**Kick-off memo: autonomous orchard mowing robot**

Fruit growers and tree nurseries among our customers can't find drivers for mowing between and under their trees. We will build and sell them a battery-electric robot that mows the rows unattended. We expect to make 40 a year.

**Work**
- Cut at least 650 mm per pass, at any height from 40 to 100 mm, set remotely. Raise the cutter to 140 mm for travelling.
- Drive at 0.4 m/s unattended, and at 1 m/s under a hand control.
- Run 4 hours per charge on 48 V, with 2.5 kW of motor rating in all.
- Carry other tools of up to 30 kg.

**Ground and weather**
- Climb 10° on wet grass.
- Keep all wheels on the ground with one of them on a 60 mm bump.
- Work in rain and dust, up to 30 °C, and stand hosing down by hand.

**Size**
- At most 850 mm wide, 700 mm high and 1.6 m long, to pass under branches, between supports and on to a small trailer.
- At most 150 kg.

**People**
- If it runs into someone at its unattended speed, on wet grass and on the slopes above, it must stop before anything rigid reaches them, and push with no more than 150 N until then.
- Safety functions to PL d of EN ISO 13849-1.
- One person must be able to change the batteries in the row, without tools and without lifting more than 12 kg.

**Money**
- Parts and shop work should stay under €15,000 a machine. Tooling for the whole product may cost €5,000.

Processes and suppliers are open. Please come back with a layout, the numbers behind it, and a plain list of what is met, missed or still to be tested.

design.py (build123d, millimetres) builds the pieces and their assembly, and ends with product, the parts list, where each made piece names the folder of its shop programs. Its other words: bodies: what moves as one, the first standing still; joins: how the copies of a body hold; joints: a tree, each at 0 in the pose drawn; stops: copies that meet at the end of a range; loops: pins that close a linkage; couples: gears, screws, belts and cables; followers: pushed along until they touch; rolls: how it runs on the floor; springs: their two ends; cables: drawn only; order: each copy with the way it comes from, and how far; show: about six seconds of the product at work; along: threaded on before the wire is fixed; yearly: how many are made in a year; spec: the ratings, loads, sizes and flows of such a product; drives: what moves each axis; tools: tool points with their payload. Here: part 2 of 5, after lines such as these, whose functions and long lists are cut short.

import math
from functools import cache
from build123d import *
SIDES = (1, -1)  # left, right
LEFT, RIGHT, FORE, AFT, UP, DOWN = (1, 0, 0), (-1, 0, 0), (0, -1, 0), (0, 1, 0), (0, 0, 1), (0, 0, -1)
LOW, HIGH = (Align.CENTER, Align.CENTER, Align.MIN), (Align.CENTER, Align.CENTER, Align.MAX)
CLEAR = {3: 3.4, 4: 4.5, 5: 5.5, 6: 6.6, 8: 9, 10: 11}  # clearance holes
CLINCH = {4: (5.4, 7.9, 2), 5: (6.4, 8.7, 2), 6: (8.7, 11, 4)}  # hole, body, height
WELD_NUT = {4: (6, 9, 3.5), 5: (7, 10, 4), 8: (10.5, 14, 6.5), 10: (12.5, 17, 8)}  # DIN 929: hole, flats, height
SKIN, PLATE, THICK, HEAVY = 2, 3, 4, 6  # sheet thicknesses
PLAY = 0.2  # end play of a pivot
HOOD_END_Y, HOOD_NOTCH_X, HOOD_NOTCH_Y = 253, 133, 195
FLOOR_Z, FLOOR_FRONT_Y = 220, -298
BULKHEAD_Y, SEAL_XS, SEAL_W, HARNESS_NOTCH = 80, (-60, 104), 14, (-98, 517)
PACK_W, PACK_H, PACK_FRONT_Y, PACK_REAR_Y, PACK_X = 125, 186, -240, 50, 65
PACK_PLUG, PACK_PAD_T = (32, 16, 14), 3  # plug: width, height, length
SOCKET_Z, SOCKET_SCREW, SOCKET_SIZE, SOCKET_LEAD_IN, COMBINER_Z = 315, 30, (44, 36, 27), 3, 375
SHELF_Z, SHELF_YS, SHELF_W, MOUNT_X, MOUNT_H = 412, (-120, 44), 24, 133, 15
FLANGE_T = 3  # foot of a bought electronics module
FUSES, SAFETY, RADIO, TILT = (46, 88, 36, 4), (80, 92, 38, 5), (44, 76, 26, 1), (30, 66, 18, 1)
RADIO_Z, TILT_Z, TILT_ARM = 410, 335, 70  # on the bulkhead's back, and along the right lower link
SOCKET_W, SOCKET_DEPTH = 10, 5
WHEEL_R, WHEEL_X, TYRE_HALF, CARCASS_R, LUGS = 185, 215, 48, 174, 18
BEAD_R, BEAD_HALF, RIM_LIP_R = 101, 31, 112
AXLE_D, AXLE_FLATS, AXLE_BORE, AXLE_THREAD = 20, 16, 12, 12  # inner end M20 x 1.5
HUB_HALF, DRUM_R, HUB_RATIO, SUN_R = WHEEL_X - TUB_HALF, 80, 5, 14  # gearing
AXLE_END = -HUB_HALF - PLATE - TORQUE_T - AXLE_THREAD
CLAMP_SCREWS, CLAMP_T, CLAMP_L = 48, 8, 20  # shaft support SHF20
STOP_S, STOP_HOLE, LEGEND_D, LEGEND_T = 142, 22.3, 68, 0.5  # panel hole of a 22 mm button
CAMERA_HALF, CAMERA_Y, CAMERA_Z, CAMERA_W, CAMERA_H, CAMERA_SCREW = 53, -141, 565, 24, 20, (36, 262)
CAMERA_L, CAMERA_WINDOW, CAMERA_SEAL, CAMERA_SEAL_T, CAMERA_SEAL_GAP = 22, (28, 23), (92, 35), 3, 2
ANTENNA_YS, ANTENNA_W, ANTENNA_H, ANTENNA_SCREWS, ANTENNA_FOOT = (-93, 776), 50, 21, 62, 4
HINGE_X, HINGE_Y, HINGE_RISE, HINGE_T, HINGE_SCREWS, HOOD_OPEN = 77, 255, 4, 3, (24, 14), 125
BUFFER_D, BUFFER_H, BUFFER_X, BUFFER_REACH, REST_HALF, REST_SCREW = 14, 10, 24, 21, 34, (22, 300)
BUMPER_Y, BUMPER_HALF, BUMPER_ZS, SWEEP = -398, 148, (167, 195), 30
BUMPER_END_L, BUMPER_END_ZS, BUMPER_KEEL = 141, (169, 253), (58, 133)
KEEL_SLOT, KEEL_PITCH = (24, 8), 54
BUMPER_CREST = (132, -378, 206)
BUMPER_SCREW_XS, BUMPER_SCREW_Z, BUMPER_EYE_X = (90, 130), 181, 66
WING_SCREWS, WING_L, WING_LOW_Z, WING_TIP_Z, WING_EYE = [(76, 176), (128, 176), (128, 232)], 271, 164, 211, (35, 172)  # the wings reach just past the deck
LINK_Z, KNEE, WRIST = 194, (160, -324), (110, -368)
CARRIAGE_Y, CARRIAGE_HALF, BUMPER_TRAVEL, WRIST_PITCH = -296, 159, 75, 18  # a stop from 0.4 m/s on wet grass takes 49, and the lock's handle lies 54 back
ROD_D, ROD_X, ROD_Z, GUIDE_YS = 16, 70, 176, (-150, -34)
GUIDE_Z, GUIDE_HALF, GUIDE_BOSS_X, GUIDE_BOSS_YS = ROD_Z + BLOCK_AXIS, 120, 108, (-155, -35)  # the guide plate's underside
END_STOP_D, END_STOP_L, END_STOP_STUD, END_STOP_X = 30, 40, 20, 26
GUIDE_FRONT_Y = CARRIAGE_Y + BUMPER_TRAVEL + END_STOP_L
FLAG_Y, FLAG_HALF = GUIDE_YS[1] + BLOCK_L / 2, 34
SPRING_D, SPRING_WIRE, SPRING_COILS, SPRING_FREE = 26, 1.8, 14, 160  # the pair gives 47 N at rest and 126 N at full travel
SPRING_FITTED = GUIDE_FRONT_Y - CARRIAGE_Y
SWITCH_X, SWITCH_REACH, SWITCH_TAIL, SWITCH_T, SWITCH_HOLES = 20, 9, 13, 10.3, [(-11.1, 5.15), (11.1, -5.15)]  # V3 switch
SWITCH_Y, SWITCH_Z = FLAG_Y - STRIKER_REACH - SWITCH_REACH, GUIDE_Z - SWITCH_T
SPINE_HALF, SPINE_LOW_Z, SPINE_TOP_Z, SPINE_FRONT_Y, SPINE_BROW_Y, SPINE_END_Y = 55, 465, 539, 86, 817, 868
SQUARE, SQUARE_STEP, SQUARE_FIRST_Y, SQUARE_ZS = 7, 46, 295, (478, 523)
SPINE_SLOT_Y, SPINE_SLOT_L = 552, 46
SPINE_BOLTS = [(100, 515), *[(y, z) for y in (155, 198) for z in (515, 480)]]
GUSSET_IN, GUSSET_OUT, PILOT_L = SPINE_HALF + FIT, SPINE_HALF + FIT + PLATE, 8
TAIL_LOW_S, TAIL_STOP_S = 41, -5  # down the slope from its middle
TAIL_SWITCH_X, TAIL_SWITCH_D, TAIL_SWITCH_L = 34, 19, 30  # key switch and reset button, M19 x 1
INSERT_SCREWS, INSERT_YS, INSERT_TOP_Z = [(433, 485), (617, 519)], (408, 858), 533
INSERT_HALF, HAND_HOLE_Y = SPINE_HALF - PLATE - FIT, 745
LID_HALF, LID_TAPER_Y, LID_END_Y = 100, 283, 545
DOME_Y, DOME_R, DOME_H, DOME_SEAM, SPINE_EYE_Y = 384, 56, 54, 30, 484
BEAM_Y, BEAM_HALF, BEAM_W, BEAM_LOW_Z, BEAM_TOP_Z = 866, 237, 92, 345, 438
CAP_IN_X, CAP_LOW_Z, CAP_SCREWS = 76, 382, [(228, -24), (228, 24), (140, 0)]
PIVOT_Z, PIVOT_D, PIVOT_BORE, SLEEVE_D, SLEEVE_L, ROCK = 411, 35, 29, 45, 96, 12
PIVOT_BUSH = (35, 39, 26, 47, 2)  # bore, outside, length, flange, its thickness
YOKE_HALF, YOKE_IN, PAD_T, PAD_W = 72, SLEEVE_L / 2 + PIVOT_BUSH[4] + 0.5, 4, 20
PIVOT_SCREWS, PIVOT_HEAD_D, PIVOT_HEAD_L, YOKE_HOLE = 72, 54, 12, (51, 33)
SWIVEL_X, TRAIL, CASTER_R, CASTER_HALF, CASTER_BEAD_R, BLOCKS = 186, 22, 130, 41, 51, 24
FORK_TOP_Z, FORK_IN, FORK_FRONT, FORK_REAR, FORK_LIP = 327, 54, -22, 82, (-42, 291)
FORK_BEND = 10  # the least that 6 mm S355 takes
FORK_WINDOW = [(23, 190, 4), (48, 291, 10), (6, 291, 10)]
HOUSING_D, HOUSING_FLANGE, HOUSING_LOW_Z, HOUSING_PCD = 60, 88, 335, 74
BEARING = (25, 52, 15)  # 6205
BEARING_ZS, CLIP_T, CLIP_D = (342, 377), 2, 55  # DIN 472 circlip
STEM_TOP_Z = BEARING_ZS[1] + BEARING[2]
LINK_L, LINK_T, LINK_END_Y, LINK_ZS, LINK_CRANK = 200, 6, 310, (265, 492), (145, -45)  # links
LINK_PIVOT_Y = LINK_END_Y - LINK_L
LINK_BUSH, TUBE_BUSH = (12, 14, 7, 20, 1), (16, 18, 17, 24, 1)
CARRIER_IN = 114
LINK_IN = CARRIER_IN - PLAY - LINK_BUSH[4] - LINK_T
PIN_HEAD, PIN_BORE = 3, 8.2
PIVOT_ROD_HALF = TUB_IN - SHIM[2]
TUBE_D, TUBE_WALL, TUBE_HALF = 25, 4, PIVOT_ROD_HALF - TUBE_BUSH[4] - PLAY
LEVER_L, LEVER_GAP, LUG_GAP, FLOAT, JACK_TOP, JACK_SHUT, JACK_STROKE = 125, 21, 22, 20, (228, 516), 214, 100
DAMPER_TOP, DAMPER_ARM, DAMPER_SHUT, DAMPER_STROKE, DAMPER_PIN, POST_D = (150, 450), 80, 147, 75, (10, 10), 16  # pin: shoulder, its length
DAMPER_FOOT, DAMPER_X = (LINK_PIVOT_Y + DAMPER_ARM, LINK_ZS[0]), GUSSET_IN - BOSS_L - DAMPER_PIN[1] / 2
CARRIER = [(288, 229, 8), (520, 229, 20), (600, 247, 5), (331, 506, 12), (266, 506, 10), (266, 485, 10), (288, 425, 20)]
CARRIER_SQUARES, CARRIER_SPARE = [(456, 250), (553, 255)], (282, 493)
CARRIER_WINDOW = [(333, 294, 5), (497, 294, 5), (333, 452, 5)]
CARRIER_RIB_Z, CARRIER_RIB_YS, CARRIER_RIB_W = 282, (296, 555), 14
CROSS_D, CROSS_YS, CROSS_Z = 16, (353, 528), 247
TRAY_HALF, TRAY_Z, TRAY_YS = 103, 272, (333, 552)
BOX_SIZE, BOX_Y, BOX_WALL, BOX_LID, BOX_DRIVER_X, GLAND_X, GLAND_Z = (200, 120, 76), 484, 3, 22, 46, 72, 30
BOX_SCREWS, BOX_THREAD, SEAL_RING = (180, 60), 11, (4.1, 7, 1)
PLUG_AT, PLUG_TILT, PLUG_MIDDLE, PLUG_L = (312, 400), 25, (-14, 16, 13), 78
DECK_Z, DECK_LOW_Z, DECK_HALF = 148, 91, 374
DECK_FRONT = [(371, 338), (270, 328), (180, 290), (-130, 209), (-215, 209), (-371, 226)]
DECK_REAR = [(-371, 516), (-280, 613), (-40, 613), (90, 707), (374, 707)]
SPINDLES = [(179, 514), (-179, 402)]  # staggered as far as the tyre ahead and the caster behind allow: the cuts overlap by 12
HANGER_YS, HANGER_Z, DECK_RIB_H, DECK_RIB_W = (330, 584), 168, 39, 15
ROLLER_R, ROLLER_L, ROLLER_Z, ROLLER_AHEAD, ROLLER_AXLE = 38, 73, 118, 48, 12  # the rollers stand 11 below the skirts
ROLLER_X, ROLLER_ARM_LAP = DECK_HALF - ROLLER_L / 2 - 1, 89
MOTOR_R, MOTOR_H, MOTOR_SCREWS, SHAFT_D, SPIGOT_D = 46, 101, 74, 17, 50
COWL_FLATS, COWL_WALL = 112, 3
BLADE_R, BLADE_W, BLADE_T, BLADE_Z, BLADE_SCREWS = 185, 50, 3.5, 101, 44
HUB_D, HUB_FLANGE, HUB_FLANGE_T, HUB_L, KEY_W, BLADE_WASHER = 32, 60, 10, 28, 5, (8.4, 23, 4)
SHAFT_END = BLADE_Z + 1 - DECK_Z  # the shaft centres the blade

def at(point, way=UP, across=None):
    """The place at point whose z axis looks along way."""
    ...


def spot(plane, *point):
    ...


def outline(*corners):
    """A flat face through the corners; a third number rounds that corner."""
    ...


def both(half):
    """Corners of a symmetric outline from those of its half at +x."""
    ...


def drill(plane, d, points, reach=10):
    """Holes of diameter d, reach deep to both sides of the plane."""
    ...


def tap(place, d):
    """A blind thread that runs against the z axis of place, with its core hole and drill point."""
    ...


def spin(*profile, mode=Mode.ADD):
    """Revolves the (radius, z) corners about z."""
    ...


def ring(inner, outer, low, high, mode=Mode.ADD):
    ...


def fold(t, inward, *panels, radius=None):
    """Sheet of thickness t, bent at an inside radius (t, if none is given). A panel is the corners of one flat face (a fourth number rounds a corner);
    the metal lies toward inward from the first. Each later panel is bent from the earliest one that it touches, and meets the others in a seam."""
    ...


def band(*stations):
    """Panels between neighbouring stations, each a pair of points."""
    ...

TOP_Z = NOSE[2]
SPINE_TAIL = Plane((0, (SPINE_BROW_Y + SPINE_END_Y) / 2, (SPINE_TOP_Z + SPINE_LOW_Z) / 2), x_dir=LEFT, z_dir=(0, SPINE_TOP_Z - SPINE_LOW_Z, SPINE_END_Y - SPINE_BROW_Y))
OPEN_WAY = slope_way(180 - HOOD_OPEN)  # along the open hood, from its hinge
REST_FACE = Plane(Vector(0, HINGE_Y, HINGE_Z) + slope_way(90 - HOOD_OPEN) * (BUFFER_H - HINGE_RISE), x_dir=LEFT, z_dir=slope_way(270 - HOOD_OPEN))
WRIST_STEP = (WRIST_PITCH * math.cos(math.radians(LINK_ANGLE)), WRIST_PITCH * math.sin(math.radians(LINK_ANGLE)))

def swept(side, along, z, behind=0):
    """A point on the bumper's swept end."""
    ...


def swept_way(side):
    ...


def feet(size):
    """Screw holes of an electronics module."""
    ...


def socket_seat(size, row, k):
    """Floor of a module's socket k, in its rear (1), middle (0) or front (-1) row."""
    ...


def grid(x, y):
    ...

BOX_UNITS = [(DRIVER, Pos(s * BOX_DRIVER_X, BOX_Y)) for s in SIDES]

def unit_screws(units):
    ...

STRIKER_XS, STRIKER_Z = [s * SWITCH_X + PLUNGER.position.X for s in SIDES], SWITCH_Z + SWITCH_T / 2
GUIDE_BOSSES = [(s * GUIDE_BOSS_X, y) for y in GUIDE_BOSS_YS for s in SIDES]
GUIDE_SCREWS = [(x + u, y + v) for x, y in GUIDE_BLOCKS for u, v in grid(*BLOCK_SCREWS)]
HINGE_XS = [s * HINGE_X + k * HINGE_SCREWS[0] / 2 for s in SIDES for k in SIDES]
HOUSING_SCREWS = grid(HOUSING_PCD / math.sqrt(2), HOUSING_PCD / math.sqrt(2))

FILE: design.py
def make_camera_gasket():
    """Seals the window and both screw holes of the hatch."""
    with BuildPart() as seal:
        with BuildSketch():
            RectangleRounded(*CAMERA_SEAL, 4)
            RectangleRounded(CAMERA_WINDOW[0], CAMERA_WINDOW[1] + 4, 2, mode=Mode.SUBTRACT)
        extrude(amount=CAMERA_SEAL_T)
        drill(Plane.XY, CLEAR[3], [(s * CAMERA_SCREW[0], 0) for s in SIDES])
    return seal.part


def make_hood_rest():
    """The open hood touches its two buffers as the stay latches; the stay takes the load."""
    root = (TOP_Z - REST_FACE.origin.Z) / OPEN_WAY.Z
    crease = [spot(REST_FACE, s * REST_HALF, root) for s in SIDES]
    with BuildPart() as rest:
        add(fold(SKIN, UP, [*crease, *[(-s * REST_HALF, REST_SCREW[1] + 10, TOP_Z, 6) for s in SIDES]], [*crease, *[(*spot(REST_FACE, -s * REST_HALF, BUFFER_REACH + 8), 6) for s in SIDES]]))
        drill(Plane.XY.offset(TOP_Z), CLEAR[4], [(s * REST_SCREW[0], REST_SCREW[1]) for s in SIDES], 3)
    return rest.part


# ---------------------------------------------------------------- bumper

def make_bumper():  # its corner seams are welded and ground; drawn as butted edges
    low, high = BUMPER_ZS
    face = both([(BUMPER_HALF, BUMPER_Y, low), (BUMPER_HALF, BUMPER_Y, high)])
    ends, crests = [], []
    for s in SIDES:
        root, tip, crest = swept(s, 0, high), swept(s, BUMPER_END_L, BUMPER_END_ZS[1]), Vector(s * BUMPER_CREST[0], *BUMPER_CREST[1:])
        ends.append([swept(s, 0, low), root, tip, (*swept(s, BUMPER_END_L, BUMPER_END_ZS[0]), 3), swept(s, *BUMPER_KEEL)])
        crests.append([root, tip, (*(crest + (Vector(tip) - Vector(root)) * 0.86), 4), tuple(crest)])
    with BuildPart() as bumper:
        add(fold(PLATE, AFT, face, *ends, both([swept(1, 0, high), BUMPER_CREST]), both([swept(1, 0, low), swept(1, *BUMPER_KEEL)]), *crests))
        for s in SIDES:
            drill(Plane.XZ.offset(-BUMPER_Y), CLEAR[8], [(s * x, BUMPER_SCREW_Z) for x in BUMPER_SCREW_XS], 4)
            drill(Plane.XZ.offset(-BUMPER_Y), 15, [(s * BUMPER_EYE_X, BUMPER_SCREW_Z)], 4)
            with Locations(*[at(swept(s, *p), swept_way(s)) for p in WING_SCREWS]):
                Hole(CLEAR[8] / 2, 4)
            with Locations(at(swept(s, *WING_EYE), swept_way(s))):
                Hole(22 / 2, 4)
        chin, keel = Vector(0, BUMPER_Y, low), Vector(0, *swept(1, *BUMPER_KEEL)[1:])
        with BuildSketch(Plane((chin + keel) / 2, x_dir=LEFT, z_dir=Vector(LEFT).cross(keel - chin))):
            with GridLocations(KEEL_PITCH, 0, 5, 1):
                SlotOverall(*KEEL_SLOT, rotation=90)
        extrude(amount=THICK, both=True, mode=Mode.SUBTRACT)
    return bumper.part


def make_bumper_wing():
    root, top = WING_SCREWS[0][0] - 14, BUMPER_END_ZS[1]
    with BuildPart() as wing:
        with BuildSketch(Plane.XZ):
            add(outline((root, WING_LOW_Z, 5), (BUMPER_END_L - 4, WING_LOW_Z, 10), (WING_L, WING_TIP_Z, 8), (WING_L, top, 8), (BUMPER_END_L + 3, top, 2), (BUMPER_END_L + 3, top - 8, 2), (root + 52, top - 18, 5), (root, WING_LOW_Z + 26, 5)))
        extrude(amount=PLATE / 2, both=True)
        drill(Plane.XZ, CLEAR[8], WING_SCREWS)
    return wing.part


def make_bumper_bracket():
    """Origin on the bumper's inner face, under the link. Two screws keep the link from swinging; the third hole serves the other side."""
    half, reach = (BUMPER_SCREW_XS[1] - BUMPER_SCREW_XS[0]) / 2, WRIST[1] - BUMPER_Y - PLATE
    with BuildPart() as bracket:
        add(fold(PLATE, DOWN, both([(half + 10, 0, 0), (half + 10, reach + WRIST_STEP[1] + 10, 0, 8)]), both([(half + 10, 0, 0), (half + 10, 0, BUMPER_SCREW_Z - LINK_Z - 10, 3)])))
        drill(Plane.XZ, CLEAR[8], [(s * half, BUMPER_SCREW_Z - LINK_Z) for s in SIDES], 5)
        drill(Plane.XY, CLEAR[6], [(0, reach), *[(s * WRIST_STEP[0], reach + WRIST_STEP[1]) for s in SIDES]], 5)
    return bracket.part


def make_bumper_link():
    half = math.dist(KNEE, WRIST) / 2
    with BuildPart() as link:
        with BuildSketch():
            SlotCenterToCenter(2 * half, 20)
        extrude(amount=THICK)
        drill(Plane.XY, CLEAR[6], [(x, 0) for x in (-half, WRIST_PITCH - half, half)])
    return link.part


def make_bumper_carriage():
    x, y = KNEE
    with BuildPart() as carriage:
        with BuildSketch():
            add(outline(*both([(CARRIAGE_HALF, CARRIAGE_Y), (CARRIAGE_HALF, CARRIAGE_Y - 10), (x + 13, y + 4, 8), (x + 6, y - 15, 8), (x - 60, CARRIAGE_Y - 20, 30)])))
        extrude(amount=-THICK)
        drill(Plane.XY, CLEAR[6], [(s * x, y) for s in SIDES])
    return carriage.part


def make_carriage_bar():
    """Origin midway between the rods' ends."""
    with BuildPart() as bar:
        with BuildSketch(Plane.XZ):
            add(outline(*both([(CARRIAGE_HALF, LINK_Z - THICK - ROD_Z), (CARRIAGE_HALF, 0, 4), (ROD_X + 20, -14, 20)])))
        extrude(amount=HEAVY)
        drill(Plane.XZ, CLEAR[8], [(s * ROD_X, 0) for s in SIDES])
    return bar.part


def make_bumper_flag():
    with BuildPart() as flag:
        with BuildSketch(Plane.XZ):
            add(outline(*both([(ROD_X + 12, -12, 6), (ROD_X + 12, 12, 6), (FLAG_HALF + 6, 12, 4), (FLAG_HALF, STRIKER_Z + 8 - ROD_Z, 3)])))
        extrude(amount=-THICK)
        drill(Plane.XZ, CLEAR[8], [(s * ROD_X, 0) for s in SIDES])
        drill(Plane.XZ, 4, [(x, STRIKER_Z - ROD_Z) for x in STRIKER_XS])
    return flag.part


def tapped_rod(d, length, thread):
    """A rod along z about its middle, tapped at both ends."""
    with BuildPart() as rod:
        Cylinder(d / 2, length)
        chamfer(rod.edges().filter_by(GeomType.CIRCLE), 0.5)
        for s in SIDES:
            tap(at((0, 0, s * length / 2), (0, 0, s)), thread)
    return rod.part


def make_guide_rod():
    return tapped_rod(ROD_D, FLAG_Y - CARRIAGE_Y, 8)


def make_guide_plate():
    """Carries the whole slide, which is lined up on it at the bench; its flange seats the springs and the end stops."""
    top, front, rear, notch = GUIDE_Z + THICK, GUIDE_FRONT_Y, FLAG_Y + 6, FLAG_HALF + 8
    with BuildPart() as plate:
        add(fold(THICK, DOWN, both([(GUIDE_HALF, front, top), (GUIDE_HALF, rear, top, 8), (notch, rear, top, 2), (notch, FLAG_Y - 2, top, 2)]),
                 both([(GUIDE_HALF, front, top), (GUIDE_HALF, front, ROD_Z, 8), (ROD_X + 20, front, ROD_Z - 17, 8)])))
        face = Plane.XY.offset(top)
        drill(face, CLEAR[5], GUIDE_SCREWS, 5)
        drill(face, CLEAR[8], GUIDE_BOSSES, 5)
        drill(face, 3, [(s * SWITCH_X + x, SWITCH_Y + y) for s in SIDES for x, y in SWITCH_HOLES], 5)
        drill(Plane.XZ.offset(-front), ROD_D + 2, [(s * ROD_X, ROD_Z) for s in SIDES], 5)
        drill(Plane.XZ.offset(-front), 8, [(s * END_STOP_X, ROD_Z) for s in SIDES], 5)
        with BuildSketch(face), Locations((0, sum(GUIDE_YS) / 2 - 12)):
            RectangleRounded(2 * notch, 90, 12)  # the switches' leads come down through here
        extrude(amount=-THICK, mode=Mode.SUBTRACT)
    return plate.part


def make_bumper_spring():
    with BuildPart() as spring:
        ring(SPRING_D / 2 - SPRING_WIRE, SPRING_D / 2, 0, SPRING_FITTED)
    return spring.part


# ---------------------------------------------------------------- spine

def make_spine():
    top = both([(SPINE_HALF, SPINE_FRONT_Y, SPINE_TOP_Z), (SPINE_HALF, SPINE_BROW_Y, SPINE_TOP_Z)])
    tail = spot(SPINE_TAIL, SPINE_HALF, TAIL_LOW_S)
    walls = [[(s * SPINE_HALF, y, z) for y, z in ((SPINE_FRONT_Y, SPINE_TOP_Z), (SPINE_BROW_Y, SPINE_TOP_Z), tail[1:], (tail[1] - 4.8, SPINE_LOW_Z), (SPINE_FRONT_Y, SPINE_LOW_Z))] for s in SIDES]
    squares = [(SQUARE_FIRST_Y + k * SQUARE_STEP, z) for k in range(11) for z in SQUARE_ZS]
    taken = [*INSERT_SCREWS, *[(SPINE_SLOT_Y + s * SPINE_SLOT_L / 2, SQUARE_ZS[1]) for s in SIDES]]
    roof, pilot, mouth = Plane.XY.offset(SPINE_TOP_Z), LINK_BUSH[0] / 2 + 0.3, SPINE_LOW_Z - LINK_ZS[1]
    with BuildPart() as spine:
        add(fold(PLATE, DOWN, top, *walls, both([(SPINE_HALF, SPINE_BROW_Y, SPINE_TOP_Z), tail])))
        with BuildSketch(Plane.YZ):
            with Locations(*[p for p in squares if all(math.dist(p, q) > 20 for q in taken)]):
                RectangleRounded(SQUARE, SQUARE, 1)
            with Locations((SPINE_SLOT_Y, SQUARE_ZS[1])):
                SlotOverall(SPINE_SLOT_L, SQUARE)
            with Locations((LINK_PIVOT_Y, LINK_ZS[1])):  # a flared notch leads each wall down on a link stub's pilot
                Circle(pilot)
                add(outline(*both([(pilot + 4, mouth), (pilot, mouth + 12), (pilot, 0)])))
        extrude(amount=SPINE_HALF, both=True, mode=Mode.SUBTRACT)
        drill(Plane.YZ, WELD_NUT[8][0], SPINE_BOLTS, SPINE_HALF)
        drill(Plane.YZ, CLEAR[10], INSERT_SCREWS, SPINE_HALF)
        drill(Plane.YZ, 12, [JACK_TOP], SPINE_HALF)  # the actuator's pin goes in through here
        drill(roof, 16.5, [(0, DOME_Y)], 4)
        drill(roof, CLEAR[8], [(0, SPINE_EYE_Y), (0, ANTENNA_YS[1]), *[(s * REST_SCREW[0], REST_SCREW[1]) for s in SIDES]], 4)
        drill(roof, CLINCH[4][0], [(s * ANTENNA_SCREWS / 2, ANTENNA_YS[1]) for s in SIDES], 4)
        drill(SPINE_TAIL, STOP_HOLE, [(0, TAIL_STOP_S)], 4)
        drill(SPINE_TAIL, TAIL_SWITCH_D + 0.3, [(s * TAIL_SWITCH_X, TAIL_STOP_S) for s in SIDES], 4)
    return spine.part


def make_spine_lid():
    with BuildPart() as lid:
        with BuildSketch():
            add(outline(*both([(LID_HALF, 2 * HINGE_Y - HOOD_END_Y, 3), (LID_HALF, LID_TAPER_Y, 20), (SPINE_HALF - 6, LID_END_Y, 3)])))
        extrude(amount=PLATE)
        drill(Plane.XY, 16.5, [(0, DOME_Y)])
        drill(Plane.XY, CLEAR[8], [(0, SPINE_EYE_Y)])
        drill(Plane.XY, CLINCH[5][0], [(x, HINGE_Y + HINGE_SCREWS[1]) for x in HINGE_XS])
        drill(Plane.XY, CLINCH[4][0], [(s * REST_SCREW[0], REST_SCREW[1]) for s in SIDES])
    return lid.part


def make_actuator_lug():
    high = SPINE_TOP_Z - PLATE - JACK_TOP[1]
    with BuildPart() as lug:
        with BuildSketch(Plane.YZ):
            add(outline(*both([(14, -12, 10), (20, high)])))
        extrude(amount=THICK / 2, both=True)
        drill(Plane.YZ, 6.2, [(0, 0)])
    return lug.part


def make_spine_insert():
    """Slides in the spine and carries the yoke."""
    front, rear = INSERT_YS
    walls = [[(s * INSERT_HALF, *c) for c in ((front, SPINE_LOW_Z), (rear, SPINE_LOW_Z), (rear, SPINE_LOW_Z + 8), (SPINE_BROW_Y - 4, INSERT_TOP_Z, 5), (front, INSERT_TOP_Z, 5))] for s in SIDES]
    with BuildPart() as insert:
        add(fold(PLATE, UP, both([(INSERT_HALF, front, SPINE_LOW_Z), (INSERT_HALF, rear, SPINE_LOW_Z)]), *walls))
        drill(Plane.YZ, WELD_NUT[10][0], INSERT_SCREWS, SPINE_HALF)
        with BuildSketch(Plane.XY.offset(SPINE_LOW_Z)), Locations((0, HAND_HOLE_Y)):
            RectangleRounded(64, 110, 20)  # reaches the tail's switches and the antenna
        extrude(amount=PLATE, mode=Mode.SUBTRACT)
    return insert.part


def make_yoke():
    """Origin on the pivot's axis."""
    top, y = SPINE_LOW_Z - PIVOT_Z, YOKE_IN + HEAVY
    cheeks = [both([(YOKE_HALF, s * y, top), (YOKE_HALF, s * y, top - 24, 8), (52, s * y, -6, 10), (20, s * y, -33, 16)]) for s in SIDES]
    with BuildPart() as yoke:
        add(fold(HEAVY, DOWN, both([(YOKE_HALF, -y, top), (YOKE_HALF, y, top)]), *cheeks))
        drill(Plane.XZ, PIVOT_D + 0.3, [(0, 0)], y)
        drill(Plane.XZ.offset(y), 6, [(s * PIVOT_SCREWS / 2, 0) for s in SIDES])
        drill(Plane.XZ.offset(y), CLEAR[6], [(s * YOKE_HOLE[0], YOKE_HOLE[1]) for s in SIDES])
    return yoke.part


def make_stop_pad():
    with BuildPart() as pad:
        with BuildSketch():
            RectangleRounded(PAD_W, BEAM_W - 12, 2)
        extrude(amount=-PAD_T)
    return pad.part


def make_pivot_pin():
    outer, end = PIVOT_D / 2, -2 * (YOKE_IN + HEAVY) - THICK - 3
    with BuildPart() as pin:
        spin((PIVOT_BORE / 2, end), (outer - 1, end), (outer, end + 1), (outer, 0), (PIVOT_HEAD_D / 2, 0), (PIVOT_HEAD_D / 2, PIVOT_HEAD_L - 2), (PIVOT_HEAD_D / 2 - 2, PIVOT_HEAD_L),
             (22, PIVOT_HEAD_L), (21, PIVOT_HEAD_L - 1), (21, 5), (PIVOT_BORE / 2, 5))
    return pin.part


def make_pivot_flange():
    with BuildPart() as flange:
        with BuildSketch():
            add(outline((PIVOT_SCREWS / 2 + 16, 0, 9), (0, 42, 32), (-PIVOT_SCREWS / 2 - 16, 0, 9), (0, -42, 32)))
        extrude(amount=THICK)
        drill(Plane.XY, PIVOT_D + 0.3, [(0, 0)])
        drill(Plane.XY, CLEAR[6], [(s * PIVOT_SCREWS / 2, 0) for s in SIDES])
    return flange.part


# ---------------------------------------------------------------- rear beam and casters; y from the beam's middle

def make_beam():
    base = [(x, y, BEAM_LOW_Z) for x, y in both([(BEAM_HALF, -BEAM_W / 2), (BEAM_HALF, BEAM_W / 2)])]
    with BuildPart() as beam:
        add(fold(PLATE, UP, base, *band(*[(p, (*p[:2], BEAM_TOP_Z - 1)) for p in base + base[:1]])[1::2]))
        drill(Plane.XZ, SLEEVE_D + 0.3, [(0, PIVOT_Z)], BEAM_W)
        for s in SIDES:
            drill(Plane.XY.offset(BEAM_LOW_Z), HOUSING_D + 0.4, [(s * SWIVEL_X, 0)], 4)
            drill(Plane.XY.offset(BEAM_LOW_Z), CLEAR[6], [(s * SWIVEL_X + x, y) for x, y in HOUSING_SCREWS], 4)
    return beam.part


def make_beam_end():
    with BuildPart() as end:
        with BuildSketch(Plane.YZ):
            add(outline(*both([(BEAM_W / 2 - PLATE - 0.1, BEAM_LOW_Z + PLATE + 0.1, PLATE + 0.3), (BEAM_W / 2 - PLATE - 0.1, BEAM_TOP_Z - 1)])))
        extrude(amount=PLATE / 2, both=True)
    return end.part


def make_beam_top():
    with BuildPart() as top:
        with BuildSketch():
            RectangleRounded(2 * (BEAM_HALF - PLATE - 0.1), BEAM_W - 2 * (PLATE + 0.1), 2)
            with GridLocations(2 * SWIVEL_X, 0, 2, 1):
                RectangleRounded(68, 68, 6, mode=Mode.SUBTRACT)  # reaches the swivel's screws
        extrude(amount=-THICK)
        drill(Plane.XY, 4, [(s * x, y) for s in SIDES for x, y in CAP_SCREWS])
    return top.part


def make_beam_cap():  # its corner seams are welded and ground; drawn as butted edges
    x, y, top = BEAM_HALF + SKIN + 1, BEAM_W / 2 + SKIN + 1, BEAM_TOP_Z + SKIN
    rim = [(CAP_IN_X, -y, top), (x, -y, top), (x, y, top), (CAP_IN_X, y, top)]
    with BuildPart() as cap:
        add(fold(SKIN, DOWN, rim, *band(*[(p, (*p[:2], CAP_LOW_Z, 6) if p[0] == CAP_IN_X else (*p[:2], CAP_LOW_Z)) for p in rim])))
        drill(Plane.XY.offset(top), CLEAR[4], CAP_SCREWS, 3)
    return cap.part


def make_pivot_sleeve(bore=PIVOT_BUSH[1]):
    """It is welded in with a smaller bore, and reamed afterwards."""
    with BuildPart() as sleeve:
        Cylinder(SLEEVE_D / 2, SLEEVE_L)
        chamfer(sleeve.edges().filter_by(GeomType.CIRCLE), 0.5)
        with Locations(*[at((0, 0, s * SLEEVE_L / 2), (0, 0, s)) for s in SIDES]):
            CounterSinkHole(bore / 2, PIVOT_BUSH[1] / 2 + 0.5, SLEEVE_L / 2, 90)
    return sleeve.part


def make_swivel_housing():
    seat, groove, flange = (BEARING[1] - 0.02) / 2, BEARING_ZS[0] - HOUSING_LOW_Z, BEAM_LOW_Z - HOUSING_LOW_Z
    lip = STEM_TOP_Z - HOUSING_LOW_Z
    with BuildPart() as housing:
        spin((seat + 0.5, 0), (HOUSING_FLANGE / 2 - 0.5, 0), (HOUSING_FLANGE / 2, 0.5), (HOUSING_FLANGE / 2, flange), (HOUSING_D / 2, flange), (HOUSING_D / 2, lip + 4), (HOUSING_D / 2 - 1, lip + 5),
             (seat - 3, lip + 5), (seat - 3, lip), (seat, lip), (seat, 0.5))
        ring(seat - 1, CLIP_D / 2, groove - CLIP_T - 0.15, groove, Mode.SUBTRACT)
        drill(Plane.XY, 6, HOUSING_SCREWS, flange)
    return housing.part


def make_swivel_spacer():
    with BuildPart() as spacer:
        ring(BEARING[0] / 2 + 0.2, 16, 0, BEARING_ZS[1] - BEARING_ZS[0] - BEARING[2])
    return spacer.part


def make_swivel_stem():
    r, collar, shoulder, top = BEARING[0] / 2, HOUSING_LOW_Z - FORK_TOP_Z - 2, BEARING_ZS[0] - FORK_TOP_Z, STEM_TOP_Z - FORK_TOP_Z - 0.5
    with BuildPart() as stem:
        spin((0, -HEAVY), (9.5, -HEAVY), (10, 0.5 - HEAVY), (10, 0), (18, 0), (18, collar), (16, collar), (16, shoulder), (r, shoulder), (r, top - 1), (r - 1, top), (0, top))
        tap(at((0, 0, top)), 10)
    return stem.part


def make_fork_top():
    y, z = FORK_LIP[0], FORK_LIP[1] - FORK_TOP_Z
    arch = (FORK_FRONT + 0.7 * (y - FORK_FRONT), 0.7 * z)
    with BuildPart() as top:
        add(fold(HEAVY, DOWN, both([(FORK_IN, FORK_FRONT, 0), (FORK_IN, FORK_REAR, 0)]), both([(FORK_IN, FORK_FRONT, 0), (FORK_IN, y, z), (FORK_IN - 8, y, z, 3), (FORK_IN - 20, *arch, 12)]), radius=FORK_BEND))
        drill(Plane.XY, 20.3, [(0, 0)], 7)
    return top.part

def make_fork_cheek():
    with BuildPart() as cheek:
        with BuildSketch(Plane.YZ):
            add(outline((TRAIL - 19, CASTER_R - 18, 17), (TRAIL + 19, CASTER_R - 18, 17), (FORK_REAR + 4, FORK_TOP_Z, 3), (FORK_FRONT, FORK_TOP_Z, 8), (*FORK_LIP, 3), (-18, FORK_LIP[1] - 16, 10)))
            add(outline(*FORK_WINDOW), mode=Mode.SUBTRACT)
        extrude(amount=THICK / 2, both=True)
        drill(Plane.YZ, CLEAR[10], [(TRAIL, CASTER_R)])
    return cheek.part


# ---------------------------------------------------------------- tool lift

def make_upper_link():
    """Cranked, so that it passes under the hood."""
    u, v = LINK_CRANK
    with BuildPart() as link:
        with BuildSketch(Plane.YZ):
            add(outline((-18, -9, 12), (u + 2, v - 14, 30), (LINK_L + 20, -2, 12), (LINK_L + 2, 19, 12), (u - 3, v + 14, 12), (-10, 17, 12)))
        extrude(amount=LINK_T / 2, both=True)
        drill(Plane.YZ, LINK_BUSH[1], [(0, 0), (LINK_L, 0)])
    return link.part


def rocker_plate(length, eye, t, drop=0):
    with BuildPart() as plate:
        with BuildSketch(Plane.YZ):
            add(outline((-21, -22, 18), (length + eye, -eye - drop, eye - 1), (length + eye, eye, eye - 1), (-21, 22, 18)))
        extrude(amount=t / 2, both=True)
        drill(Plane.YZ, TUBE_D + 0.3, [(0, 0)])
    return plate.part


def make_lower_link():
    with BuildPart() as link:
        add(rocker_plate(LINK_L, 14, LINK_T))
        drill(Plane.YZ, LINK_BUSH[1], [(LINK_L, 0)])
        drill(Plane.YZ, 11, [(LEVER_L, 0), (DAMPER_ARM, 0)])  # the actuator's pin, and the key for the damper's, go in through here
        drill(Plane.YZ, 4, [(TILT_ARM + y, 0) for _, y in feet(TILT)])
    return link.part


def make_lift_lever():
    """The deck hangs with the actuator's pin in the slot's top, and can ride 32 up over a bump. The damper lets it back down at 0.11 m/s, which loads the actuator with 0.9 kN."""
    with BuildPart() as lever:
        add(rocker_plate(LEVER_L, 12, THICK, FLOAT))
        with BuildSketch(Plane.YZ), Locations((LEVER_L, -FLOAT / 2)):
            SlotCenterToCenter(FLOAT, 6.3, rotation=90)
        extrude(amount=THICK, both=True, mode=Mode.SUBTRACT)
        drill(Plane.YZ, POST_D + 0.3, [(DAMPER_ARM, 0)])
    return lever.part


def make_damper_post():
    """Welded through both levers; its end seats the shoulder of the damper's pin."""
    with BuildPart() as post:
        Cylinder(POST_D / 2, DAMPER_X - DAMPER_PIN[1] / 2 + LEVER_GAP / 2 + 2 * THICK, align=HIGH)
        chamfer(post.edges().filter_by(GeomType.CIRCLE), 0.5)
        tap(Pos(), 8)
    return post.part


def make_torque_tube():
    with BuildPart() as tube:
        ring(TUBE_D / 2 - TUBE_WALL, TUBE_D / 2, -TUBE_HALF, TUBE_HALF)
        with Locations((0, 0, TUBE_HALF), (0, 0, -TUBE_HALF)):
            Hole(TUBE_BUSH[1] / 2, 20)
    return tube.part


def make_pivot_rod():
    return tapped_rod(TUBE_BUSH[0], 2 * PIVOT_ROD_HALF, 8)


def make_link_stub():
    r, shoulder, end = LINK_BUSH[0] / 2, LINK_IN - PLAY - GUSSET_OUT, CARRIER_IN - GUSSET_OUT
    with BuildPart() as stub:
        spin((0, -PILOT_L), (r - 1, -PILOT_L), (r, 1 - PILOT_L), (r, 0), (11, 0), (11, shoulder), (r, shoulder), (r, end - 0.5), (r - 0.5, end), (0, end))
        tap(at((0, 0, end)), 6)
    return stub.part


def make_link_pin():
    r, end = LINK_BUSH[0] / 2, CARRIER_IN - LINK_IN + PLAY
    with BuildPart() as pin:
        spin((PIN_BORE / 2, -PIN_HEAD), (9.5, -PIN_HEAD), (10, 0.5 - PIN_HEAD), (10, 0), (r, 0), (r, end - 0.3), (r - 0.3, end), (PIN_BORE / 2, end))
    return pin.part


def make_carrier_plate():
    with BuildPart() as plate:
        with BuildSketch(Plane.YZ):
            add(outline(*CARRIER))
            add(outline(*CARRIER_WINDOW), mode=Mode.SUBTRACT)
            with Locations(*CARRIER_SQUARES):
                RectangleRounded(9, 9, 1, mode=Mode.SUBTRACT)  # for other tools
        extrude(amount=PLATE / 2, both=True)
        drill(Plane.YZ, PIN_BORE, [(LINK_END_Y, z) for z in LINK_ZS])
        drill(Plane.YZ, CLEAR[8], [*[(y, CROSS_Z) for y in CROSS_YS], CARRIER_SPARE])
        drill(Plane.YZ, CLEAR[5], [PLUG_AT])
    return plate.part


def make_carrier_rib():
    front, rear = CARRIER_RIB_YS
    with BuildPart() as rib:
        with BuildSketch():
            add(outline((0, front), (CARRIER_RIB_W, front + 8, 3), (CARRIER_RIB_W, rear - 8, 3), (0, rear)))
        extrude(amount=PLATE / 2, both=True)
    return rib.part


def make_carrier_tray():
    front, rear = TRAY_YS
    foot, arch = HANGER_Z - 14, CROSS_Z - 18
    leg = [(front, TRAY_Z), (rear, TRAY_Z), (rear, arch, 10), (HANGER_YS[1] + 14, HANGER_Z + 6, 10), (HANGER_YS[1] + 14, foot, 10), (HANGER_YS[1] - 14, foot, 10), (rear - 44, arch, 12),
           (front + 44, arch, 12), (HANGER_YS[0] + 14, foot, 10), (HANGER_YS[0] - 14, foot, 10), (HANGER_YS[0] - 14, HANGER_Z + 6, 10), (front, arch, 10)]
    with BuildPart() as tray:
        add(fold(PLATE, DOWN, both([(TRAY_HALF, front, TRAY_Z), (TRAY_HALF, rear, TRAY_Z)]), *[[(s * TRAY_HALF, *c) for c in leg] for s in SIDES]))
        drill(Plane.YZ, CROSS_D + 0.3, [(y, CROSS_Z) for y in CROSS_YS], TRAY_HALF)
        drill(Plane.YZ, WELD_NUT[8][0], [(y, HANGER_Z) for y in HANGER_YS], TRAY_HALF)
        drill(Plane.XY.offset(TRAY_Z), CLEAR[5], [(x, BOX_Y + y) for x, y in grid(*BOX_SCREWS)], 4)
        drill(Plane.XY.offset(TRAY_Z), 12, unit_screws(BOX_UNITS), 4)  # room for the sealed screws under the box
    return tray.part


def make_cross_rod():
    return tapped_rod(CROSS_D, 2 * CARRIER_IN, 8)


# ---------------------------------------------------------------- mowing deck

def make_deck_top():
    z = DECK_Z
    rim = [(DECK_HALF, DECK_FRONT[0][1]), *DECK_FRONT, (-DECK_HALF, DECK_FRONT[-1][1]), (-DECK_HALF, DECK_REAR[0][1]), *DECK_REAR]
    with BuildPart() as top:
        extrude(Pos(0, 0, z) * outline(*rim), PLATE, dir=DOWN)
        drill(Plane.XY.offset(z), SPIGOT_D + 0.3, SPINDLES, 4)
        drill(Plane.XY.offset(z), CLEAR[8], [(x + u, y + v) for x, y in SPINDLES for u, v in grid(MOTOR_SCREWS, MOTOR_SCREWS)], 4)
    return top.part


def skirt(line, inward):
    with BuildPart() as strip:
        add(fold(PLATE, inward, *band(*[((*p, DECK_LOW_Z), (*p, DECK_Z - PLATE)) for p in line])))
    return strip.part


def make_front_skirt():
    (x0, y0), (x1, y1) = DECK_FRONT[0], DECK_FRONT[-1]
    return skirt([(x0 - 0.1, y0), *DECK_FRONT[1:-1], (x1 + 0.1, y1)], AFT)


def make_rear_skirt():
    (x0, y0), (x1, y1) = DECK_REAR[0], DECK_REAR[-1]
    return skirt([(x0 + 0.1, y0), *DECK_REAR[1:-1], (x1 - PLATE - 0.1, y1)], FORE)


def deck_side(length):
    """Origin at the deck's front corner."""
    with BuildPart() as side:
        with BuildSketch(Plane.YZ):
            add(outline((0, DECK_LOW_Z), (length, DECK_LOW_Z, 4), (length, DECK_Z - PLATE), (0, DECK_Z - PLATE)))
        extrude(amount=PLATE / 2, both=True)
    return side.part


def make_left_deck_side():
    return deck_side(DECK_REAR[-1][1] - DECK_FRONT[0][1])


def make_right_deck_side():
    return deck_side(DECK_REAR[0][1] - DECK_FRONT[-1][1])


def make_roller_arm():
    """Origin at the deck's front corner; it laps over the deck's side, and its nose carries the roller."""
    top, nose = DECK_Z - PLATE, -ROLLER_AHEAD - 20
    with BuildPart() as arm:
        with BuildSketch(Plane.YZ):
            add(outline((0, DECK_LOW_Z), (ROLLER_ARM_LAP, DECK_LOW_Z, 2), (ROLLER_ARM_LAP, top, 2), (0, top), (nose, ROLLER_Z + 18, 15), (nose, ROLLER_Z - 19, 15)))
        extrude(amount=PLATE / 2, both=True)
        drill(Plane.YZ, CLEAR[6], [(-ROLLER_AHEAD, ROLLER_Z)])
    return arm.part


def roller_lug(corner, next_corner):
    """Origin on the roller's axis; it reaches back to the skirt."""
    reach = ROLLER_AHEAD - (corner[1] - next_corner[1]) * (ROLLER_L + 2) / abs(corner[0] - next_corner[0]) - 0.05
    with BuildPart() as lug:
        with BuildSketch(Plane.YZ):
            add(outline((reach, -24), (reach, 18), (-14, 13, 10), (-14, -13, 10)))
        extrude(amount=PLATE / 2, both=True)
        drill(Plane.YZ, CLEAR[6], [(0, 0)])
    return lug.part


def make_left_roller_lug():
    return roller_lug(*DECK_FRONT[:2])


def make_right_roller_lug():
    return roller_lug(*DECK_FRONT[:-3:-1])


def make_roller_axle():
    return tapped_rod(ROLLER_AXLE, ROLLER_L + 2, 6)


def make_deck_rib():
    """Origin on the deck, in the middle of its inner face. The flange stiffens the deck beside a motor, and its bend leads the tray's leg in."""
    half = (HANGER_YS[1] - HANGER_YS[0]) / 2
    end = half + 22
    with BuildPart() as rib:
        add(fold(PLATE, LEFT, [(0, -end, 0), (0, end, 0), (0, end, DECK_RIB_H), (0, -end, DECK_RIB_H)],
                 [(0, -end, DECK_RIB_H), (0, end, DECK_RIB_H), (DECK_RIB_W, end, DECK_RIB_H, 4), (DECK_RIB_W, -end, DECK_RIB_H, 4)]))
        drill(Plane.YZ, CLEAR[8], [(s * half, HANGER_Z - DECK_Z) for s in SIDES], 4)
    return rib.part


def make_motor_cover():
    flats, top = COWL_FLATS / 2, MOTOR_H + COWL_WALL
    with BuildPart() as cover:
        with BuildSketch():
            RegularPolygon(flats, 8, major_radius=False, rotation=22.5)
            with GridLocations(MOTOR_SCREWS, MOTOR_SCREWS, 2, 2):
                RectangleRounded(26, 26, 9)
        extrude(amount=top)
        chamfer(cover.edges().group_by(Axis.Z)[-1], 1.5)
        with BuildSketch():
            RegularPolygon(flats - COWL_WALL, 8, major_radius=False, rotation=22.5)
            with GridLocations(MOTOR_SCREWS, MOTOR_SCREWS, 2, 2):
                RectangleRounded(26 - 2 * COWL_WALL, 26 - 2 * COWL_WALL, 9 - COWL_WALL)
        extrude(amount=MOTOR_H, mode=Mode.SUBTRACT)
        drill(Plane.XY.offset(top), CLEAR[4], grid(MOTOR_SCREWS, MOTOR_SCREWS))
        with Locations((0, -flats, MOTOR_H - 12)):
            Box(20, 10, 10, mode=Mode.SUBTRACT)  # vent
        with Locations((0, flats, 0)):
            Box(16, 10, 70, align=LOW, mode=Mode.SUBTRACT)  # the lead leaves here, and air comes in
    return cover.part


def make_blade_hub():
    r = SHAFT_D / 2
    with BuildPart() as hub:
        spin((r + 0.5, 0), (HUB_FLANGE / 2 - 0.5, 0), (HUB_FLANGE / 2, 0.5), (HUB_FLANGE / 2, HUB_FLANGE_T), (HUB_D / 2, HUB_FLANGE_T), (HUB_D / 2, HUB_L - 0.5), (HUB_D / 2 - 0.5, HUB_L),
             (r + 0.5, HUB_L), (r, HUB_L - 0.5), (r, 0.5))
        Box(r + 2.3, KEY_W, HUB_L, align=(Align.MIN, Align.CENTER, Align.MIN), mode=Mode.SUBTRACT)  # keyway DIN 6885
        drill(Plane.XY, 6, [(s * BLADE_SCREWS / 2, 0) for s in SIDES], HUB_FLANGE_T)
    return hub.part


# ---------------------------------------------------------------- bought: geared hub motor, z outward along its axle

def make_hub_axle():
    r, inner = AXLE_D / 2, AXLE_END
    with BuildPart() as axle:
        spin((0, inner), (r - 0.5, inner), (r, inner + 0.5), (r, -HUB_HALF), (13, -HUB_HALF), (13, 4 - HUB_HALF), (r, 4 - HUB_HALF), (r, HUB_HALF - 4), (13, HUB_HALF - 4), (13, HUB_HALF), (r, HUB_HALF),
             (r, HUB_HALF + SKIN + CLAMP_L - 1), (r - 1, HUB_HALF + SKIN + CLAMP_L), (0, HUB_HALF + SKIN + CLAMP_L))
        with Locations(*[(s * (AXLE_FLATS / 2 + 5), 0, -HUB_HALF) for s in SIDES]):
            Box(10, AXLE_D, 30, align=HIGH, mode=Mode.SUBTRACT)
        with Locations((0, 0, -16)):
            Cylinder(AXLE_BORE / 2, -AXLE_END, align=HIGH, mode=Mode.SUBTRACT)  # the lead runs out through here
        with Locations((0, 0, HUB_HALF + SKIN + CLAMP_L)):
            Hole(AXLE_BORE / 2, 15)
    return axle.part


def make_hub_stator():
    with BuildPart() as stator:
        spin((AXLE_D / 2, -14), (17, -14), (17, -5), (34, -5), (34, -12), (62, -12), (62, 8), (34, 8), (34, 0), (17, 0), (17, 6), (AXLE_D / 2, 6))
        with PolarLocations(49, 18):
            Box(18, 7, 30, mode=Mode.SUBTRACT)  # slots
    return stator.part


def make_hub_winding():
    with BuildPart() as winding:
        ring(39, 59, 8, 12)
        ring(39, 59, -16, -12)
        with Locations((0, 0, -2)), PolarLocations(49, 18):
            Box(18, 7, 20)
    return winding.part


def make_hub_rotor():
    """Magnet bell with the sun gear."""
    bore = AXLE_D / 2 + 0.03
    with BuildPart() as rotor:
        spin((bore, 7), (17, 7), (17, 13.5), (62.6, 13.5), (62.6, -17), (71, -17), (71, 17), (SUN_R, 17), (SUN_R, 29.5), (bore, 29.5))
    return rotor.part


def make_hub_planets():
    """Three planets on their carrier, which is keyed to the axle."""
    orbit, planet = SUN_R * (HUB_RATIO + 1) / 2, SUN_R * (HUB_RATIO - 1) / 2
    with BuildPart() as stage:
        ring(AXLE_D / 2, orbit + 10, 30, 33.5)
        with Locations((0, 0, 18)), PolarLocations(orbit, 3):
            Cylinder(planet - 0.2, 11.5, align=LOW)
            Cylinder(6, 13, align=LOW)
    return stage.part


def make_hub_ring_gear():
    with BuildPart() as gear:
        ring(SUN_R * HUB_RATIO, DRUM_R - 4, 18, 30)
    return gear.part


def make_hub_brake():
    with BuildPart() as brake:
        spin((AXLE_D / 2, -33), (58, -33), (58, -22), (71, -22), (71, -17.2), (62, -17.2), (62, -18), (AXLE_D / 2, -18))
    return brake.part


def make_hub_shell():
    lip = BEAD_HALF + 3
    with BuildPart() as shell:
        spin((DRUM_R - 4, -35), (DRUM_R, -35), (DRUM_R, -3), (BEAD_R - 4, -3), (BEAD_R - 4, -lip), (RIM_LIP_R, -lip), (RIM_LIP_R, -BEAD_HALF), (BEAD_R, -BEAD_HALF), (BEAD_R, BEAD_HALF), (RIM_LIP_R, BEAD_HALF),
             (RIM_LIP_R, lip), (BEAD_R - 4, lip), (BEAD_R - 4, 3), (DRUM_R, 3), (DRUM_R, 40, 6), (30, 44), (26, 53), (21, 53), (21, 34), (26, 34), (26, 37), (DRUM_R - 4, 35))
    return shell.part


def make_hub_lid():
    with BuildPart() as lid:
        spin((21, -34), (26, -34), (26, -37), (DRUM_R - 4, -35), (DRUM_R, -35), (DRUM_R, -40, 3), (30, -44), (26, -53), (21, -53))
    return lid.part


def make_hub_bearing():
    """Ball bearing 6004 with its lip seal."""
    with BuildPart() as bearing:
        ring(AXLE_D / 2 + 0.02, 21, 0, 18.8)
        ring(13.5, 17.5, 11.4, 12, Mode.SUBTRACT)
    return bearing.part


def tyre_section(bead, bead_half, crown, half, inset=0):
    """Section of a carcass from bead to bead, as a face to revolve."""
    waist = (bead + crown) / 2 + 8
    points = [(bead + 11.5, bead_half - inset), (waist, half - inset), (crown - 9 - 0.7 * inset, half - 9 - 0.7 * inset), (crown - inset, 0)]
    flip = [(r, -z) for r, z in points]
    base = bead + (4 if inset else 0)
    with BuildSketch() as section:
        with BuildLine():
            Polyline(flip[0], (base, flip[0][1]), (base, points[0][1]), points[0])
            ThreePointArc(*points[:3])
            ThreePointArc(points[2], points[3], flip[2])
            ThreePointArc(*flip[2::-1])
        make_face()
    return Plane.XZ * section.sketch


def make_drive_tyre():
    with BuildPart() as lug:
        with BuildSketch(Plane.XZ.offset(WHEEL_R - 50)):
            add(outline((-10, -7), (8, -7), (44, TYRE_HALF - 3), (24, TYRE_HALF - 3)))
        extrude(amount=55)
        spin((CARCASS_R - 17, -TYRE_HALF), (WHEEL_R - 9, -TYRE_HALF), (WHEEL_R, -12), (WHEEL_R, 12), (WHEEL_R - 9, TYRE_HALF), (CARCASS_R - 17, TYRE_HALF), mode=Mode.INTERSECT)
    with BuildPart() as tyre:
        revolve(tyre_section(BEAD_R, BEAD_HALF, CARCASS_R, TYRE_HALF), Axis.Z)
        add([(lug.part.mirror(Plane.XY) if k % 2 else lug.part).rotate(Axis.Z, 180 * k / LUGS, transform=True) for k in range(2 * LUGS)])
        revolve(tyre_section(BEAD_R, BEAD_HALF, CARCASS_R, TYRE_HALF, 7), Axis.Z, mode=Mode.SUBTRACT)
        ring(BEAD_R - 1, BEAD_R + 5, 7 - BEAD_HALF, BEAD_HALF - 7, Mode.SUBTRACT)
    return tyre.part


def make_axle_clamp():
    """Flanged shaft support SHF20."""
    with BuildPart() as clamp:
        with BuildSketch():
            add(outline((CLAMP_SCREWS / 2 + 12, 0, 6.5), (0, 25, 17), (-CLAMP_SCREWS / 2 - 12, 0, 6.5), (0, -25, 17)))
        extrude(amount=CLAMP_T)
        Cylinder(16, CLAMP_L, align=LOW)
        with Locations((0, 14, CLAMP_T)):
            Box(20, 14, CLAMP_L - CLAMP_T, align=LOW)
        Hole(AXLE_D / 2)
        with Locations((0, 20, 0)):
            Box(1.5, 24, 2 * CLAMP_L, mode=Mode.SUBTRACT)
        drill(Plane.XY, CLEAR[6], [(s * CLAMP_SCREWS / 2, 0) for s in SIDES])
        with Locations(at((0, 16, 14), LEFT)):
            Cylinder(2, 20, align=HIGH, mode=Mode.SUBTRACT)
            Cylinder(CLEAR[4] / 2, 20, align=LOW, mode=Mode.SUBTRACT)
    return clamp.part


# ---------------------------------------------------------------- bought: casters, rollers, blade drive

def make_caster_tyre():
    with BuildPart() as tyre:
        revolve(tyre_section(CASTER_BEAD_R, 26, CASTER_R, CASTER_HALF), Axis.Z)
        for s in SIDES:
            ring(CASTER_R - 6, CASTER_R + 2, s * 10 - 1.5, s * 10 + 1.5, Mode.SUBTRACT)
        with Locations(*[Rot(0, 0, 360 * (k + 0.5 * (s > 0)) / BLOCKS) * Pos(CASTER_R - 2, 0, s * 25) * Rot(0, -s * 12, 0) * Rot(s * 25, 0, 0) for k in range(BLOCKS) for s in SIDES]):
            Box(16, 4, 36, mode=Mode.SUBTRACT)  # block tread
        revolve(tyre_section(CASTER_BEAD_R, 26, CASTER_R, CASTER_HALF, 12), Axis.Z, mode=Mode.SUBTRACT)
        ring(CASTER_BEAD_R - 1, CASTER_BEAD_R + 5, -14, 14, Mode.SUBTRACT)
    return tyre.part


def make_caster_rim():
    r = CASTER_BEAD_R
    half = [(18, 30), (21, 30), (21, 42), (24, 42), (24, 4), (r - 8, 4), (r - 2, 14), (r - 2, 28), (r + 11, 28), (r + 11, 26), (r, 26)]
    with BuildPart() as rim:
        spin(*half, *[(u, -z) for u, z in reversed(half)])
    return rim.part


def make_caster_bearing():
    """Ball bearing 6004, sold in the wheel."""
    with BuildPart() as bearing:
        ring(10.02, 21, 0, 12)
        ring(13.5, 17.5, 11.4, 12, Mode.SUBTRACT)
    return bearing.part


def make_caster_sleeve():
    half = [(5.2, FORK_IN), (13, FORK_IN), (13, 42.1), (10, 42.1)]
    with BuildPart() as sleeve:
        spin(*half, *[(u, -z) for u, z in reversed(half)])
    return sleeve.part


def make_roller():
    with BuildPart() as roller:
        Cylinder(ROLLER_R, ROLLER_L)
        fillet(roller.edges().filter_by(GeomType.CIRCLE), 27)
        Hole(ROLLER_AXLE / 2 + 0.15)
    return roller.part


def make_blade_motor_housing():
    """z = 0 lies on the deck."""
    with BuildPart() as housing:
        spin((14, -10), (SPIGOT_D / 2, -10), (SPIGOT_D / 2, 0), (MOTOR_R, 0), (MOTOR_R, MOTOR_H - 14), (MOTOR_R - 4, MOTOR_H - 14), (MOTOR_R - 4, 8), (21, 8), (21, -6), (14, -6))
        with GridLocations(MOTOR_SCREWS, MOTOR_SCREWS, 2, 2):
            Cylinder(9, 16, align=LOW)
            Cylinder(4, 16, align=LOW, mode=Mode.SUBTRACT)
        with Locations(at((0, MOTOR_R - 2, 60), AFT)):
            Cylinder(7, 9, align=LOW)  # lead outlet
    return housing.part


def make_blade_motor_cap():
    with BuildPart() as cap:
        spin((0, MOTOR_H), (MOTOR_R, MOTOR_H), (MOTOR_R, MOTOR_H - 14), (MOTOR_R - 4, MOTOR_H - 14), (MOTOR_R - 4, MOTOR_H - 4), (25, MOTOR_H - 4), (25, MOTOR_H - 17), (21, MOTOR_H - 17), (21, MOTOR_H - 5),
             (14, MOTOR_H - 5), (14, MOTOR_H - 3), (0, MOTOR_H - 3))
        with Locations((0, 0, MOTOR_H)), GridLocations(MOTOR_SCREWS, MOTOR_SCREWS, 2, 2):
            Cylinder(9, 12, align=HIGH)
            Cylinder(2, 12, align=HIGH, mode=Mode.SUBTRACT)
    return cap.part


def make_blade_motor_stator():
    with BuildPart() as stator:
        spin((25.5, 24), (28, 24), (28, 14, 3), (39, 14, 3), (39, 24), (MOTOR_R - 4, 24), (MOTOR_R - 4, 68), (39, 68), (39, 78, 3), (28, 78, 3), (28, 68), (25.5, 68))
    return stator.part


def make_blade_motor_rotor():
    shoulder, end = BLADE_Z + BLADE_T + HUB_L - DECK_Z, SHAFT_END
    with BuildPart() as rotor:
        spin((0, end), (SHAFT_D / 2 - 0.5, end), (SHAFT_D / 2, end + 0.5), (SHAFT_D / 2, shoulder), (10, shoulder), (10, 6.1), (13, 6.1), (13, 24), (25, 24), (25, 68), (13, 68), (13, MOTOR_H - 17.1),
             (10, MOTOR_H - 17.1), (10, MOTOR_H - 5), (0, MOTOR_H - 5))
        tap(at((0, 0, end), DOWN), 8)
        with BuildSketch(Plane.YZ.offset(SHAFT_D / 2 - 3)):
            with Locations((0, shoulder - HUB_L / 2)):
                SlotOverall(20, KEY_W, rotation=90)
        extrude(amount=KEY_W, mode=Mode.SUBTRACT)
    return rotor.part


def make_key():
    with BuildPart() as key:
        with BuildSketch(Plane.YZ):
            SlotOverall(20, KEY_W, rotation=90)
        extrude(amount=KEY_W)
    return key.part


def make_blade():
    """Turns clockwise seen from above: a ground edge leads and a raised wing trails at each end."""
    half, edge = BLADE_W / 2, 80
    with BuildPart() as blade:
        Cylinder(BLADE_R, BLADE_T, align=LOW)
        Box(2 * BLADE_R, BLADE_W, BLADE_T, align=LOW, mode=Mode.INTERSECT)
        for turn in (0, 180):
            tip = Plane(Rot(0, 0, turn) * Plane.YZ.offset(BLADE_R - edge).location)
            extrude(tip * outline((-half - 1, 0.1), (-half + 8, BLADE_T + 0.2), (-half - 1, BLADE_T + 0.2)), edge, dir=tip.z_dir, mode=Mode.SUBTRACT)
            extrude(tip * outline((half - 16, 1), (half - 12, 1), (half, 11), (half - 2.3, 13.7), (half - 16, BLADE_T - 1)), edge - 3, dir=tip.z_dir)
        drill(Plane.XY, SHAFT_D + 0.1, [(0, 0)])
        drill(Plane.XY, CLEAR[6], [(s * BLADE_SCREWS / 2, 0) for s in SIDES])
    return blade.part


# ---------------------------------------------------------------- bought: lift actuator and damper, rear pin at the origin along y, rod along z

def make_actuator_housing():
    with BuildPart() as housing:
        with BuildSketch(Plane.XY.offset(14)):
            with Locations((-19, 0)):
                SlotCenterToCenter(38, 44)
        extrude(amount=30)  # gearbox
        fillet(housing.edges().group_by(Axis.Z)[0] + housing.edges().group_by(Axis.Z)[-1], 2.5)
        Box(20, 20, 16, align=LOW)
        Cylinder(10, 20, rotation=(90, 0, 0))
        drill(Plane.XZ, 6.4, [(0, 0)], 20)
        spin((10.15, 44), (16.5, 44), (16.5, JACK_SHUT - 31), (18, JACK_SHUT - 31), (18, JACK_SHUT - 17), (10.15, JACK_SHUT - 17))
    return housing.part


def make_actuator_motor():
    with BuildPart() as motor:
        with Locations((-38, 0, 44)):
            Cylinder(17, 58, align=LOW)
        fillet(motor.edges().group_by(Axis.Z)[-1], 3)
    return motor.part


def make_actuator_rod():
    with BuildPart() as rod:
        spin((0, 44), (10, 44), (10, JACK_SHUT + 8), (8, JACK_SHUT + 10), (0, JACK_SHUT + 10))
        drill(Plane.XZ, 6.4, [(0, JACK_SHUT)], 20)
    return rod.part


def damper_eye(z):
    with Locations(at((0, 0, z), AFT)):
        Cylinder(10, DAMPER_PIN[1] - 2 * PLAY)
        Hole(DAMPER_PIN[0] / 2 + 0.05, DAMPER_PIN[1])


def make_damper_body():
    with BuildPart() as body:
        spin((0, 7), (4, 7), (4, 16), (11, 16, 2), (11, DAMPER_SHUT - 16, 2), (4.05, DAMPER_SHUT - 16), (4.05, 22), (0, 22))
        damper_eye(0)
    return body.part


def make_damper_rod():
    with BuildPart() as rod:
        spin((0, 22), (4, 22), (4, DAMPER_SHUT - 7), (0, DAMPER_SHUT - 7))
        damper_eye(DAMPER_SHUT)
    return rod.part


# ---------------------------------------------------------------- bought: electrics

def make_battery():
    """Origin under the middle of its rear face."""
    length = PACK_REAR_Y - PACK_FRONT_Y
    with BuildPart() as pack:
        with BuildSketch(Plane.XZ):
            with Locations((0, PACK_H / 2 + 1)):
                RectangleRounded(PACK_W, PACK_H - 2, 8)
            with Locations((0, 2)), GridLocations(78, 0, 2, 1):
                Rectangle(10, 4)  # runners
        extrude(amount=length)
        extrude(Plane.YZ * outline((0, PACK_H - 3), (0, PACK_H), (-6, PACK_H)), PACK_W, both=True, mode=Mode.SUBTRACT)  # leads it under the pad
        with BuildSketch(Plane.XY.offset(100)):  # handle
            with Locations((0, -length - 8)):
                RectangleRounded(100, 44, 10)
            with Locations((0, -length - 6)):
                RectangleRounded(80, 28, 5, mode=Mode.SUBTRACT)
        extrude(amount=18)
        with Locations(at((0, 0, SOCKET_Z - FLOOR_Z), AFT, LEFT)):
            Box(*PACK_PLUG, align=LOW)  # keyed power and data plug
        chamfer(pack.edges().group_by(Axis.Y)[-1], 1)
    return pack.part


def make_battery_socket():
    """Origin in its mouth. Its flange stands on two rubber mounts, so that it follows the plug, and the rails and the pad take the pack's shocks."""
    (width, height, _), (wide, high, long) = SOCKET_SIZE, PACK_PLUG
    with BuildPart() as socket:
        Box(*SOCKET_SIZE, align=HIGH)
        with Locations((0, 0, PACK_REAR_Y + MOUNT_H - BULKHEAD_Y)):
            Box(width, 2 * SOCKET_SCREW + 16, FLANGE_T, align=LOW)
        Box(wide + 0.4, high + 0.4, long + 1, align=HIGH, mode=Mode.SUBTRACT)
        chamfer(socket.faces().sort_by(Axis.Z)[-1].inner_wires()[0].edges(), SOCKET_LEAD_IN)
        drill(Plane.XY, CLEAR[4], [(0, s * SOCKET_SCREW) for s in SIDES], height)
    return socket.part


def case(width, length, height):
    """The body of a bought module, with a foot at each end."""
    with BuildPart() as body:
        with BuildSketch():
            RectangleRounded(width, length, 3)
        extrude(amount=FLANGE_T)
        with BuildSketch():
            RectangleRounded(width, length - 22, 3)
        extrude(amount=height)
        drill(Plane.XY, CLEAR[4], feet((width, length)))
    return body.part


@cache
def module(size, fins=0, rows=SIDES):
    """A cased unit with keyed sockets sunk in its top."""
    width, length, height, sockets = size
    with BuildPart() as unit:
        add(case(width, length, height))
        if fins:
            with Locations((0, 0, height)), GridLocations(width / (fins + 1), 0, fins, 1):
                Box(3, length - 58, 8, mode=Mode.SUBTRACT)
        with Locations(*[socket_seat(size, row, k) for row in rows for k in range(sockets)]):
            Box(SOCKET_W, SOCKET_W, SOCKET_DEPTH, align=LOW, mode=Mode.SUBTRACT)
    return unit.part
